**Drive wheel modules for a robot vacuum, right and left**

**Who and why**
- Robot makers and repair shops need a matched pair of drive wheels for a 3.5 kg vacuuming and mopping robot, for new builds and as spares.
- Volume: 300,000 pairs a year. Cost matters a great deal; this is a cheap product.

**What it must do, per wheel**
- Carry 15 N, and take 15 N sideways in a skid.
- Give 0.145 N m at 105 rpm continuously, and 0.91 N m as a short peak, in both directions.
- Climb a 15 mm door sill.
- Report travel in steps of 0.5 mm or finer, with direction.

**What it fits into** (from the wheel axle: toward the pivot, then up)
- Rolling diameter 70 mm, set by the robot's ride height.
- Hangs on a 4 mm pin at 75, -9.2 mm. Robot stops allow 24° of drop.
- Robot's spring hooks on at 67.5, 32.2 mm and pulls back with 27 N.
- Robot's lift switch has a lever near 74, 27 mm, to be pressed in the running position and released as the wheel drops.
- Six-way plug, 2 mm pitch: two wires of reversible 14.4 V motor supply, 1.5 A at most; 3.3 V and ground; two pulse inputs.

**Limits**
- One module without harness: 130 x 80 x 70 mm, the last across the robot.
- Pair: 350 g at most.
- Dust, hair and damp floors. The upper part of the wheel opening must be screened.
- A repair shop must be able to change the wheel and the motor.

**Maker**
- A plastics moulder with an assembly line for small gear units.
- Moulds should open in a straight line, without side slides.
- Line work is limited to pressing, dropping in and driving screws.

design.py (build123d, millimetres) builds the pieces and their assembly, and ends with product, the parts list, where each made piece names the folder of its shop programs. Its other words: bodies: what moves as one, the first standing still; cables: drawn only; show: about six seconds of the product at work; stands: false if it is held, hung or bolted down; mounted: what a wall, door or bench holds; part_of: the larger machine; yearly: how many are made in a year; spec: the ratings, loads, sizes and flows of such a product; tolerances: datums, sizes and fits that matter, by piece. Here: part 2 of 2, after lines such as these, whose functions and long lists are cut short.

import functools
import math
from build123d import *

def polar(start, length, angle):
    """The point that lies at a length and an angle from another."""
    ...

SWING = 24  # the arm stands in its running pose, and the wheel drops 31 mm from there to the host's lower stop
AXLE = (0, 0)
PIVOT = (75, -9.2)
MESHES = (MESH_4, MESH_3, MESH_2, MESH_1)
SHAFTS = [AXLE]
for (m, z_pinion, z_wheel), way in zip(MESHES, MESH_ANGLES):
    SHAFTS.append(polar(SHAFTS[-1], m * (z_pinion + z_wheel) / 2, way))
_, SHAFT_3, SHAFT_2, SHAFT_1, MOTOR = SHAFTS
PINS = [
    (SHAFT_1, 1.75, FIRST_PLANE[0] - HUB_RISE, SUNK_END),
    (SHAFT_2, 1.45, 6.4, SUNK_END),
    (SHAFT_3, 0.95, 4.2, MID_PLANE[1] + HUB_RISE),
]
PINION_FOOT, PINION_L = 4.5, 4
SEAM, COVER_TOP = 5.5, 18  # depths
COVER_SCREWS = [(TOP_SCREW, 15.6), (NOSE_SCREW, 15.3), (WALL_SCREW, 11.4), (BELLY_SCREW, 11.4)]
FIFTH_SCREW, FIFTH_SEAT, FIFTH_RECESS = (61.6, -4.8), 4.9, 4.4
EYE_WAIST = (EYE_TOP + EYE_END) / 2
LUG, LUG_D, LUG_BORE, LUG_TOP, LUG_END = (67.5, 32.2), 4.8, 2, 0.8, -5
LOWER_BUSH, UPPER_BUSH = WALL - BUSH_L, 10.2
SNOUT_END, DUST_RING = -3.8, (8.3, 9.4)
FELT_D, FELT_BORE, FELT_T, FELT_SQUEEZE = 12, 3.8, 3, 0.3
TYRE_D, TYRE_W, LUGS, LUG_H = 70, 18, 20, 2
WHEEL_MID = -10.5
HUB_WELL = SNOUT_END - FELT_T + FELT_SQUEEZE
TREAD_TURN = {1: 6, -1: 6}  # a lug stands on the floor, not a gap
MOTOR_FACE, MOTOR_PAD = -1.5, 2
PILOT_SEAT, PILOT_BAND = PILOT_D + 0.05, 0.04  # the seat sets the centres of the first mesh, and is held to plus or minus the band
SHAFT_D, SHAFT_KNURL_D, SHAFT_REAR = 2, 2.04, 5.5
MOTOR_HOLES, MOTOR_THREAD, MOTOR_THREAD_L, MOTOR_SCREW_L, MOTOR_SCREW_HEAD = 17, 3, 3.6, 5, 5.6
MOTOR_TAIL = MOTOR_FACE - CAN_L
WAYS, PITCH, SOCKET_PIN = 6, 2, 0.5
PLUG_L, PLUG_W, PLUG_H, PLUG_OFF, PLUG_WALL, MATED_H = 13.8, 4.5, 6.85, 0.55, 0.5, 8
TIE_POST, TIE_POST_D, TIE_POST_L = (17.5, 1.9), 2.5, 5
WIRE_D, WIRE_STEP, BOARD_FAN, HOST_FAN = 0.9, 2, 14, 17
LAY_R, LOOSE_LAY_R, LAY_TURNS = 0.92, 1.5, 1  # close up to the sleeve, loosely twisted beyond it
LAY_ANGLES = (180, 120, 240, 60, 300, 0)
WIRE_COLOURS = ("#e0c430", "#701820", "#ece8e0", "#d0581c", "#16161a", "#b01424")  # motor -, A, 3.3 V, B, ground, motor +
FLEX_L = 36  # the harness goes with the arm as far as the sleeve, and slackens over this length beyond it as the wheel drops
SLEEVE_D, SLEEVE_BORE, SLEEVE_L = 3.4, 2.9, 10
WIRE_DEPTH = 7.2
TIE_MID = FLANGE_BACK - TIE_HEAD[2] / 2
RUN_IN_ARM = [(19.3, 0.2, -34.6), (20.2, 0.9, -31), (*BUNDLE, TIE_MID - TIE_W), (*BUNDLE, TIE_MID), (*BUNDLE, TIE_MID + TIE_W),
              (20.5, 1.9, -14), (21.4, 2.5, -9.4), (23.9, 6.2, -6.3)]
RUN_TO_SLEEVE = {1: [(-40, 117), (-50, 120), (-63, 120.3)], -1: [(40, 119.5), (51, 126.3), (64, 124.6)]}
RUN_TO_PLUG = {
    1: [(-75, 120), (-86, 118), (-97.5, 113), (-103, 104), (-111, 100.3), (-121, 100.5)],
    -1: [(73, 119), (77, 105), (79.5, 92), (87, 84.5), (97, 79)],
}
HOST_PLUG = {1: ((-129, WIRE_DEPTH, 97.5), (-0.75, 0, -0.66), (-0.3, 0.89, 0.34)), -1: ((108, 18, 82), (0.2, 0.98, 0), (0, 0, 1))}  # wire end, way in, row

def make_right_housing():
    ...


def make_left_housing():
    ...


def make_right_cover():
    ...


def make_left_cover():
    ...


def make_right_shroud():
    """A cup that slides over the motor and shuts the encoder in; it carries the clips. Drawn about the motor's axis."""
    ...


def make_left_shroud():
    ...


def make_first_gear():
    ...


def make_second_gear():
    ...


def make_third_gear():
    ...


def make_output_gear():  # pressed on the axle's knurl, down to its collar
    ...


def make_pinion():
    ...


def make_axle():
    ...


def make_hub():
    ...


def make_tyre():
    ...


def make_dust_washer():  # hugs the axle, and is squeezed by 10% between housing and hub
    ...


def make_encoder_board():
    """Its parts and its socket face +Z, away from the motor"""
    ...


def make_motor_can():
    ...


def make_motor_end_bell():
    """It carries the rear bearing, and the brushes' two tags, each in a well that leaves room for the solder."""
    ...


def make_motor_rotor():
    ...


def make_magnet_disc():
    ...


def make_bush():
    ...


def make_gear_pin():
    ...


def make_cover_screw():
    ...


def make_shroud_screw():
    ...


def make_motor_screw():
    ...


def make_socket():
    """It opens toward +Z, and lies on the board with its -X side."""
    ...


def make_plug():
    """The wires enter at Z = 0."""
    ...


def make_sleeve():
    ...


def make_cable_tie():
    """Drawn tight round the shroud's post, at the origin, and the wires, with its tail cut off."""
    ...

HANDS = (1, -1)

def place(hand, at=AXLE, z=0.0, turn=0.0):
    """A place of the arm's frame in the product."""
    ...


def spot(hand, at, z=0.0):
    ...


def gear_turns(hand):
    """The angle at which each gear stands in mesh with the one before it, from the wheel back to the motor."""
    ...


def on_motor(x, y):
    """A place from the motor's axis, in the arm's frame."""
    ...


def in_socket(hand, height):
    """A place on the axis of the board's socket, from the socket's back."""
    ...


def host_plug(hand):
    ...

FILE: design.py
@functools.cache
def harness_line(hand):
    """The bundle's middle: out of the board's plug, through the cable tie and behind the shroud's hook, to the host's plug."""
    start = Plane(in_socket(hand, MATED_H))
    inside = [start.origin, *(spot(hand, on_motor(x, y), z) for x, y, z in RUN_IN_ARM)]
    free = [(u, WIRE_DEPTH, v) for u, v in RUN_TO_SLEEVE[hand] + RUN_TO_PLUG[hand]]
    end, way, _ = HOST_PLUG[hand]
    return Edge.make_spline([Vector(p) for p in (*inside, *free, end)], [start.z_dir, Vector(way).normalized()], scale=False)


def sleeve_ends(hand):
    """How far along the harness its sleeve starts and ends."""
    line, (u, v) = harness_line(hand), RUN_TO_SLEEVE[hand][-1]
    middle = line.param_at_point((u, WIRE_DEPTH, v)) * line.length
    return middle - SLEEVE_L / 2, middle + SLEEVE_L / 2


def sleeve_place(hand):
    line, runs = harness_line(hand), sleeve_ends(hand)
    start, middle, end = (line @ (run / line.length) for run in (runs[0], sum(runs) / 2, runs[1]))
    return Plane((start + end + middle * 2) / 4 - (end - start).normalized() * SLEEVE_L / 2, z_dir=end - start).location


def ease(share):
    """From 0 to 1 without a kink at either end."""
    return (1 - math.cos(math.pi * min(max(share, 0), 1))) / 2


def wires(hand, arm):
    """Six wires that fan out into a row at each plug and twist round each other beyond the sleeve."""
    line, sleeve_end = harness_line(hand), sleeve_ends(hand)[1]
    steps = round(line.length / WIRE_STEP)
    runs = [line.length * k / steps for k in range(steps + 1)]
    rows = [-Plane(place(hand)).y_dir, Plane(host_plug(hand)).y_dir]
    across, frames = rows[0], []
    for k in range(steps + 1):
        along = line % (k / steps)
        across = (across - along * across.dot(along)).normalized()
        frames.append((line @ (k / steps), across, along.cross(across)))
    twist = 360 * LAY_TURNS + math.degrees(math.atan2(rows[1].dot(frames[-1][2]), rows[1].dot(across)))
    cables = []
    for n, (colour, lay) in enumerate(zip(WIRE_COLOURS, LAY_ANGLES)):
        points = []
        for run, (middle, u, v) in zip(runs, frames):
            fan = 1 - ease(min(run / BOARD_FAN, (line.length - run) / HOST_FAN))
            loose = ease((run - sleeve_end) / (line.length - HOST_FAN / 2 - sleeve_end))
            radius = LAY_R + (LOOSE_LAY_R - LAY_R) * math.sin(math.pi * loose)
            a, b = polar(AXLE, radius * (1 - fan), lay + twist * loose)
            points.append(middle + u * a + v * b + rows[run > sleeve_end] * fan * PITCH * (n - (WAYS - 1) / 2))
        ways = [line % 0, *(b - a for a, b in zip(points, points[2:])), line % 1]
        through = [
            [arm if run < sleeve_end + WIRE_STEP else "host", tuple(point), tuple(way.normalized())]
            for run, point, way in zip(runs, points, ways) if not WIRE_STEP <= run - sleeve_end < FLEX_L
        ]
        cables.append({"d": WIRE_D, "finish": f"{colour} plastic", "through": through})
    return cables


if __name__ == "__main__":
    first_gear, second_gear, third_gear, output_gear, pinion = make_first_gear(), make_second_gear(), make_third_gear(), make_output_gear(), make_pinion()
    axle, hub, tyre, dust_washer = make_axle(), make_hub(), make_tyre(), make_dust_washer()
    bush, gear_pin, motor_end_bell = make_bush(), make_gear_pin(), make_motor_end_bell()
    motor_can, motor_rotor, magnet_disc, encoder_board = make_motor_can(), make_motor_rotor(), make_magnet_disc(), make_encoder_board()
    cover_screw, shroud_screw, motor_screw = make_cover_screw(), make_shroud_screw(), make_motor_screw()
    socket, plug, sleeve, cable_tie = make_socket(), make_plug(), make_sleeve(), make_cable_tie()
    assembly = Compound(children=[
        place(1) * make_right_housing(),  # Right housing-1
        place(-1) * make_left_housing(),  # Left housing-1
        place(1) * make_right_cover(),  # Right cover-1
        place(-1) * make_left_cover(),  # Left cover-1
        place(1, MOTOR) * make_right_shroud(),  # Right shroud-1
        place(-1, MOTOR) * make_left_shroud(),  # Left shroud-1
        *[place(h, at, seat, 30 * k) * cover_screw for h in HANDS for k, (at, seat) in enumerate(COVER_SCREWS)],  # Cover screw
        *[place(h, FIFTH_SCREW, FIFTH_SEAT) * shroud_screw for h in HANDS],  # Shroud screw
        *[place(h, MOTOR, MOTOR_FACE) * motor_can for h in HANDS],  # Motor can
        *[place(h, MOTOR, MOTOR_FACE) * motor_end_bell for h in HANDS],  # Motor end bell
        *[place(h, MOTOR, MOTOR_FACE) * motor_rotor for h in HANDS],  # Motor rotor
        *[place(h, polar(MOTOR, MOTOR_HOLES / 2, way), MOTOR_FACE + MOTOR_PAD) * motor_screw for h in HANDS for way in (90, -90)],  # Motor screw
        *[place(h, MOTOR, MOTOR_TAIL) * Rotation(180, 0, 0) * encoder_board for h in HANDS],  # Encoder board
        *[place(h, MOTOR, MOTOR_TAIL - SHAFT_REAR) * magnet_disc for h in HANDS],  # Magnet disc
        *[in_socket(h, 0) * socket for h in HANDS],  # Socket
        *[in_socket(h, MATED_H) * plug for h in HANDS],  # Board plug
        *[host_plug(h) * plug for h in HANDS],  # Host plug
        *[sleeve_place(h) * sleeve for h in HANDS],  # Sleeve
        *[place(h, on_motor(*TIE_POST), TIE_MID) * Rotation(90 - 90 * h, 0, 0) * cable_tie for h in HANDS],  # Cable tie
        *[place(h, MOTOR, PINION_FOOT, gear_turns(h)[4]) * pinion for h in HANDS],  # Pinion
        *[place(h, SHAFT_1, 0, gear_turns(h)[3]) * first_gear for h in HANDS],  # First gear
        *[place(h, SHAFT_2, 0, gear_turns(h)[2]) * second_gear for h in HANDS],  # Second gear
        *[place(h, SHAFT_3, 0, gear_turns(h)[1]) * third_gear for h in HANDS],  # Third gear
        *[place(h, turn=TREAD_TURN[h]) * output_gear for h in HANDS],  # Output gear
        *[place(h, at, foot) * gear_pin for h in HANDS for at, foot, _, _ in PINS],  # Gear pin
        *[place(h, AXLE, z) * bush for h in HANDS for z in (LOWER_BUSH, UPPER_BUSH)],  # Bush
        *[place(h, AXLE, (SNOUT_END + HUB_WELL - FELT_T) / 2) * dust_washer for h in HANDS],  # Dust washer
        *[place(h, turn=TREAD_TURN[h]) * axle for h in HANDS],  # Axle
        *[place(h, turn=TREAD_TURN[h]) * hub for h in HANDS],  # Hub
        *[place(h, turn=TREAD_TURN[h]) * tyre for h in HANDS],  # Tyre
    ])


COVER_SIDE, WHEEL_SIDE = [0, -1, 0], [0, 1, 0]
WHEEL_LOAD, RATED_TORQUE, PEAK_TORQUE = 15, 0.145, 0.91
SPRING_PULL = round(WHEEL_LOAD * PIVOT[0] / (LUG[1] - PIVOT[1]))  # 27 N back over the wheel balance the floor's push
MOTOR_NAME = ("brushed DC motor 370, 14.4 V, 8500 rpm, 18 mN m and 1.2 A stalled, knurled front shaft, rear shaft, nylon end bell, "
              "with encoder board soldered on: two Hall latches, side-entry socket JST S6B-PH-SM4-TB, 2 A")
PLUG_NAME = "crimp plug JST PHR-6, 2 A"


def module(hand):
    """Bodies, joins, joints, gearing and order of assembly of one module."""
    side, n = ("Right", 1) if hand > 0 else ("Left", 2)
    arm, wheel, rotor, gear_1, gear_2, gear_3 = (f"{side.lower()} {name}" for name in ("arm", "wheel", "rotor", "gear 1", "gear 2", "gear 3"))
    housing, cover, shroud = (f"{side} {name}-1" for name in ("housing", "cover", "shroud"))

    def one(name):
        return f"{name}-{n}"

    def several(name, count):
        return [f"{name}-{(n - 1) * count + k + 1}" for k in range(count)]

    def put(copies, way, travel=45):
        return {"put": copies if isinstance(copies, list) else [copies], "from": way, "travel": travel}

    bushes, pins = several("Bush", 2), several("Gear pin", 3)
    along, up = Plane(place(hand)).x_dir, Plane(place(hand)).y_dir * hand
    train = [(wheel, one("Output gear")), (gear_3, one("Third gear")), (gear_2, one("Second gear")), (gear_1, one("First gear")), (rotor, one("Pinion"))]
    return {
        "bodies": {
            arm: [housing, cover, shroud, *bushes, *pins, *several("Cover screw", 4), *several("Motor screw", 2),
                  *map(one, ("Shroud screw", "Motor can", "Motor end bell", "Encoder board", "Socket", "Board plug", "Cable tie", "Sleeve"))],
            wheel: [*map(one, ("Axle", "Output gear", "Dust washer", "Hub", "Tyre"))],
            rotor: [*map(one, ("Motor rotor", "Pinion", "Magnet disc"))],
            **{body: [gear] for body, gear in train[1:4]},
        },
        "joins": [
            [bushes[0], housing, "press"], [bushes[1], cover, "press"], *([pin, housing, "press"] for pin in pins),
            [one("Output gear"), one("Axle"), "press"], [one("Hub"), one("Axle"), "press"], [one("Tyre"), one("Hub"), "overmould"],
            [one("Pinion"), one("Motor rotor"), "press"], [one("Magnet disc"), one("Motor rotor"), "press"],
            [one("Encoder board"), one("Motor end bell"), "solder"], [one("Socket"), one("Encoder board"), "solder"], [one("Cable tie"), shroud, "tie"],
            [one("Board plug"), one("Socket"), "press"],  # held by its contacts' springs and a friction catch
        ],
        "joints": [
            # The robot's weight holds the arm at 0, and the host's spring drops the wheel as that is lifted; pin, spring and stops are the host's
            {"name": f"{side.lower()} swing", "type": "hinge", "on": "host", "moves": arm, "at": spot(hand, PIVOT, EYE_WAIST), "axis": [0, hand, 0],
             "range": [-SWING, 0], "hosted": True, "lifted": True, "holds_by": "load"},
            *({"name": body, "type": "hinge", "on": arm, "moves": body, "at": spot(hand, at, SEAM), "axis": [0, hand, 0]} for (body, _), at in zip(train, SHAFTS)),
        ],
        "couples": [
            {"follows": fast, "drive": slow, "ratio": -z_wheel / z_pinion, "between": [small, large]}
            for (slow, large), (fast, small), (_, z_pinion, z_wheel) in zip(train, train[1:], MESHES)
        ],
        # The wheel's share of a 3.5 kg robot, the same force sideways in a skid, the stalled motor on a jammed wheel, and the host's spring
        "loads": [
            *({"on": one("Tyre"), "newtons": WHEEL_LOAD, "way": way, "at": spot(hand, (0, -TYRE_D / 2), WHEEL_MID)} for way in (tuple(up), WHEEL_SIDE)),
            {"joint": wheel, "newton_metres": PEAK_TORQUE},
            {"on": housing, "newtons": SPRING_PULL, "way": tuple(-along), "at": spot(hand, LUG, LUG_END / 2)},
        ],
        # 3 mN m running and 18 mN m stalled, through 64.9 to 1 at 78%
        "drives": [{"joint": wheel, "by": [one("Motor can"), one("Motor rotor")], "rated": RATED_TORQUE, "peak": PEAK_TORQUE, "speed": 630, "brake": False}],
        "cables": wires(hand, arm),
        "order": [
            {"group": one("motor"), "steps": [
                {"put": [*map(one, ("Motor can", "Motor end bell", "Motor rotor", "Encoder board", "Socket"))]},  # bought as one, already soldered
                put(one("Pinion"), COVER_SIDE, 12),
                put(one("Magnet disc"), WHEEL_SIDE, 10),
            ]},
            {"group": one("output"), "steps": [{"put": [one("Axle")]}, put(one("Output gear"), COVER_SIDE, 15)]},
            {"group": one("lid"), "steps": [{"put": [cover]}, put(bushes[1], WHEEL_SIDE, 12)]},
            {"group": one("wheel"), "steps": [{"put": [one("Hub")]}, {"put": [one("Tyre")], "in_place": "poured"}]},
            put(housing, [-hand, 0, 0]),
            put([bushes[0], *pins], COVER_SIDE, 20),
            put("@" + one("motor"), WHEEL_SIDE),
            put(several("Motor screw", 2), COVER_SIDE, 20),
            put(shroud, WHEEL_SIDE, 50),
            put(one("Shroud screw"), COVER_SIDE, 15),
            put("@" + one("output"), COVER_SIDE),
            *(put(one(gear), COVER_SIDE, 18) for gear in ("Third gear", "First gear", "Second gear")),
            put("@" + one("lid"), COVER_SIDE, 15),
            put(several("Cover screw", 4), COVER_SIDE, 18),
            put(one("Dust washer"), WHEEL_SIDE, 20),
            put("@" + one("wheel"), WHEEL_SIDE, 25),  # an anvil backs the axle through the cover's hole
            # Both plugs and the sleeve come on one finished harness
            put(one("Board plug"), tuple(along), 15),
            put([one("Sleeve"), one("Host plug")], COVER_SIDE, 20),
            {"put": [one("Cable tie")], "in_place": "tied"},
        ],
    }


right, left = module(1), module(-1)
product = {
    "name": "Robot vacuum drive wheel modules, right and left",
    "yearly": 300000,
    "part_of": "robot vacuum",
    "stands": False,
    "mounted": ["Host plug-1", "Host plug-2"],  # the host's board holds these, and its two pivot pins the arms
    "pieces": {
        "Right housing": {"folder": "right_housing", "material": "PC-ABS", "finish": "#bfc2bc plastic"},
        "Left housing": {"folder": "left_housing", "material": "PC-ABS", "finish": "#bfc2bc plastic"},
        "Right cover": {"folder": "right_cover", "material": "PC-ABS", "finish": "#b6b8b2 plastic"},
        "Left cover": {"folder": "left_cover", "material": "PC-ABS", "finish": "#b6b8b2 plastic"},
        "Right shroud": {"folder": "right_shroud", "material": "ABS", "finish": "#e2e2da plastic"},
        "Left shroud": {"folder": "left_shroud", "material": "ABS", "finish": "#e2e2da plastic"},
        "Hub": {"folder": "hub", "material": "ABS", "finish": "#b6b8b2 plastic"},
        "Tyre": {"folder": "tyre", "material": "TPE", "finish": "#14171c rubber"},
        "Pinion": {"folder": "pinion", "material": "brass C360", "finish": "brass"},
        "First gear": {"folder": "first_gear", "material": "PA6", "finish": "#ece6d2 plastic"},
        "Second gear": {"folder": "second_gear", "material": "acetal (POM)", "finish": "white plastic"},
        "Third gear": {"folder": "third_gear", "material": "PA6", "finish": "#ece6d2 plastic"},
        "Output gear": {"folder": "output_gear", "material": "acetal (POM)", "finish": "white plastic"},  # a homopolymer of 70 MPa
        "Axle": {"folder": "axle", "material": "stainless steel 420", "finish": "stainless steel"},
        "Dust washer": {"folder": "dust_washer", "material": "felt", "finish": "grey felt"},
        "Encoder board": {"bought": MOTOR_NAME, "material": "FR4", "finish": "green plastic", "grams": 1.0},
        "Motor can": {"bought": MOTOR_NAME, "material": "steel", "finish": "zinc steel", "grams": 34, "threads": [
            {"male": False, "d": MOTOR_THREAD, "pitch": 0.5, "from": [0, y, 0], "to": [0, y, -MOTOR_THREAD_L]} for y in (-MOTOR_HOLES / 2, MOTOR_HOLES / 2)]},
        "Motor end bell": {"bought": MOTOR_NAME, "material": "PA6", "finish": "black plastic", "grams": 2},  # with its brushes and tinned tags
        "Motor rotor": {"bought": MOTOR_NAME, "material": "steel", "finish": "steel", "grams": 16},  # with its copper winding
        "Magnet disc": {"bought": "encoder magnet disc 14 x 2 x 2.4, eight poles", "material": "bonded ferrite", "finish": "#3a3230 plastic", "grams": 1.3},
        "Socket": {"bought": MOTOR_NAME, "material": "PA6", "finish": "#eee9dc plastic", "grams": 0.6},
        "Board plug": {"bought": PLUG_NAME, "material": "PA6", "finish": "#eee9dc plastic", "grams": 0.4},
        "Host plug": {"bought": PLUG_NAME, "material": "PA6", "finish": "#eee9dc plastic", "grams": 0.4},
        "Sleeve": {"bought": "heat-shrink sleeve 3 x 10", "material": "rubber", "finish": "black rubber", "grams": 0.05},
        "Cable tie": {"bought": "nylon cable tie 100 x 2.5, drawn oval round post and wires", "material": "pa66", "finish": "natural white nylon", "grams": 0.3},
        "Bush": {"bought": "sintered bronze bush 4 x 8 x 4", "material": "sintered bronze SINT-A50, oil-soaked", "finish": "bronze, brass-coloured", "grams": 1.0},
        "Gear pin": {"bought": "hardened dowel pin 2 m6 x 16, steel, ISO 8734", "material": "hardened steel, 60 HRC", "finish": "ground steel", "grams": 0.39},
        "Cover screw": {"bought": "TAPPING 2.3x8", "finish": "nickel"},
        "Shroud screw": {"bought": "TAPPING 1.7x6", "finish": "nickel"},
        "Motor screw": {"bought": "ISO7045 M3x5"},  # with a nylon locking patch
    },
    "bodies": {"host": ["Host plug-1", "Host plug-2"], **right["bodies"], **left["bodies"]},
    **{key: right[key] + left[key] for key in ("joins", "joints", "couples", "drives", "order")},
    "tolerances": {
        f"{side} housing": {"features": [{"at": [MOTOR[0], hand * MOTOR[1], MOTOR_FACE + MOTOR_PAD / 2], "size": [-PILOT_BAND, PILOT_BAND]}]}
        for side, hand in zip(("Right", "Left"), HANDS)
    },
    # Each module has two rails from the host, through its six-way plug:
    #   14.4 V from the host's H-bridge, 0.25 A running, 1.2 A stalled: red and yellow wires to the motor's tags
    #   3.3 V from the host's regulator, 10 mA: white and black wires to both Hall latches
    # The brown and orange wires take the pulses A and B to the host's counter. There is no brake and no stop
    # button: the host shorts the motor, and cuts the bridge on a cliff, a stall, missing pulses or wheel lift. The lift
    # switch sits in the host's wheel well, on the host's own wires.
    "cables": right["cables"] + left["cables"],
    "show": [
        {"move": {"right wheel": 360, "left wheel": 360}, "seconds": 1.5, "steady": True},
        {"move": {"right swing": -SWING, "right wheel": 540, "left wheel": 540}, "seconds": 0.9},
        {"move": {"right swing": 0, "right wheel": 720, "left wheel": 720}, "seconds": 0.8},
        {"move": {"left swing": -SWING, "right wheel": 900, "left wheel": 900}, "seconds": 0.9},
        {"move": {"left swing": 0, "right wheel": 1080, "left wheel": 1080}, "seconds": 0.8},
        {"move": {"right wheel": 1440, "left wheel": 720}, "seconds": 1.3, "steady": True},
    ],
    "spec": {
        "grams": 300,
        "volts": 14.4,
        "loads": right["loads"] + left["loads"],
    },
}
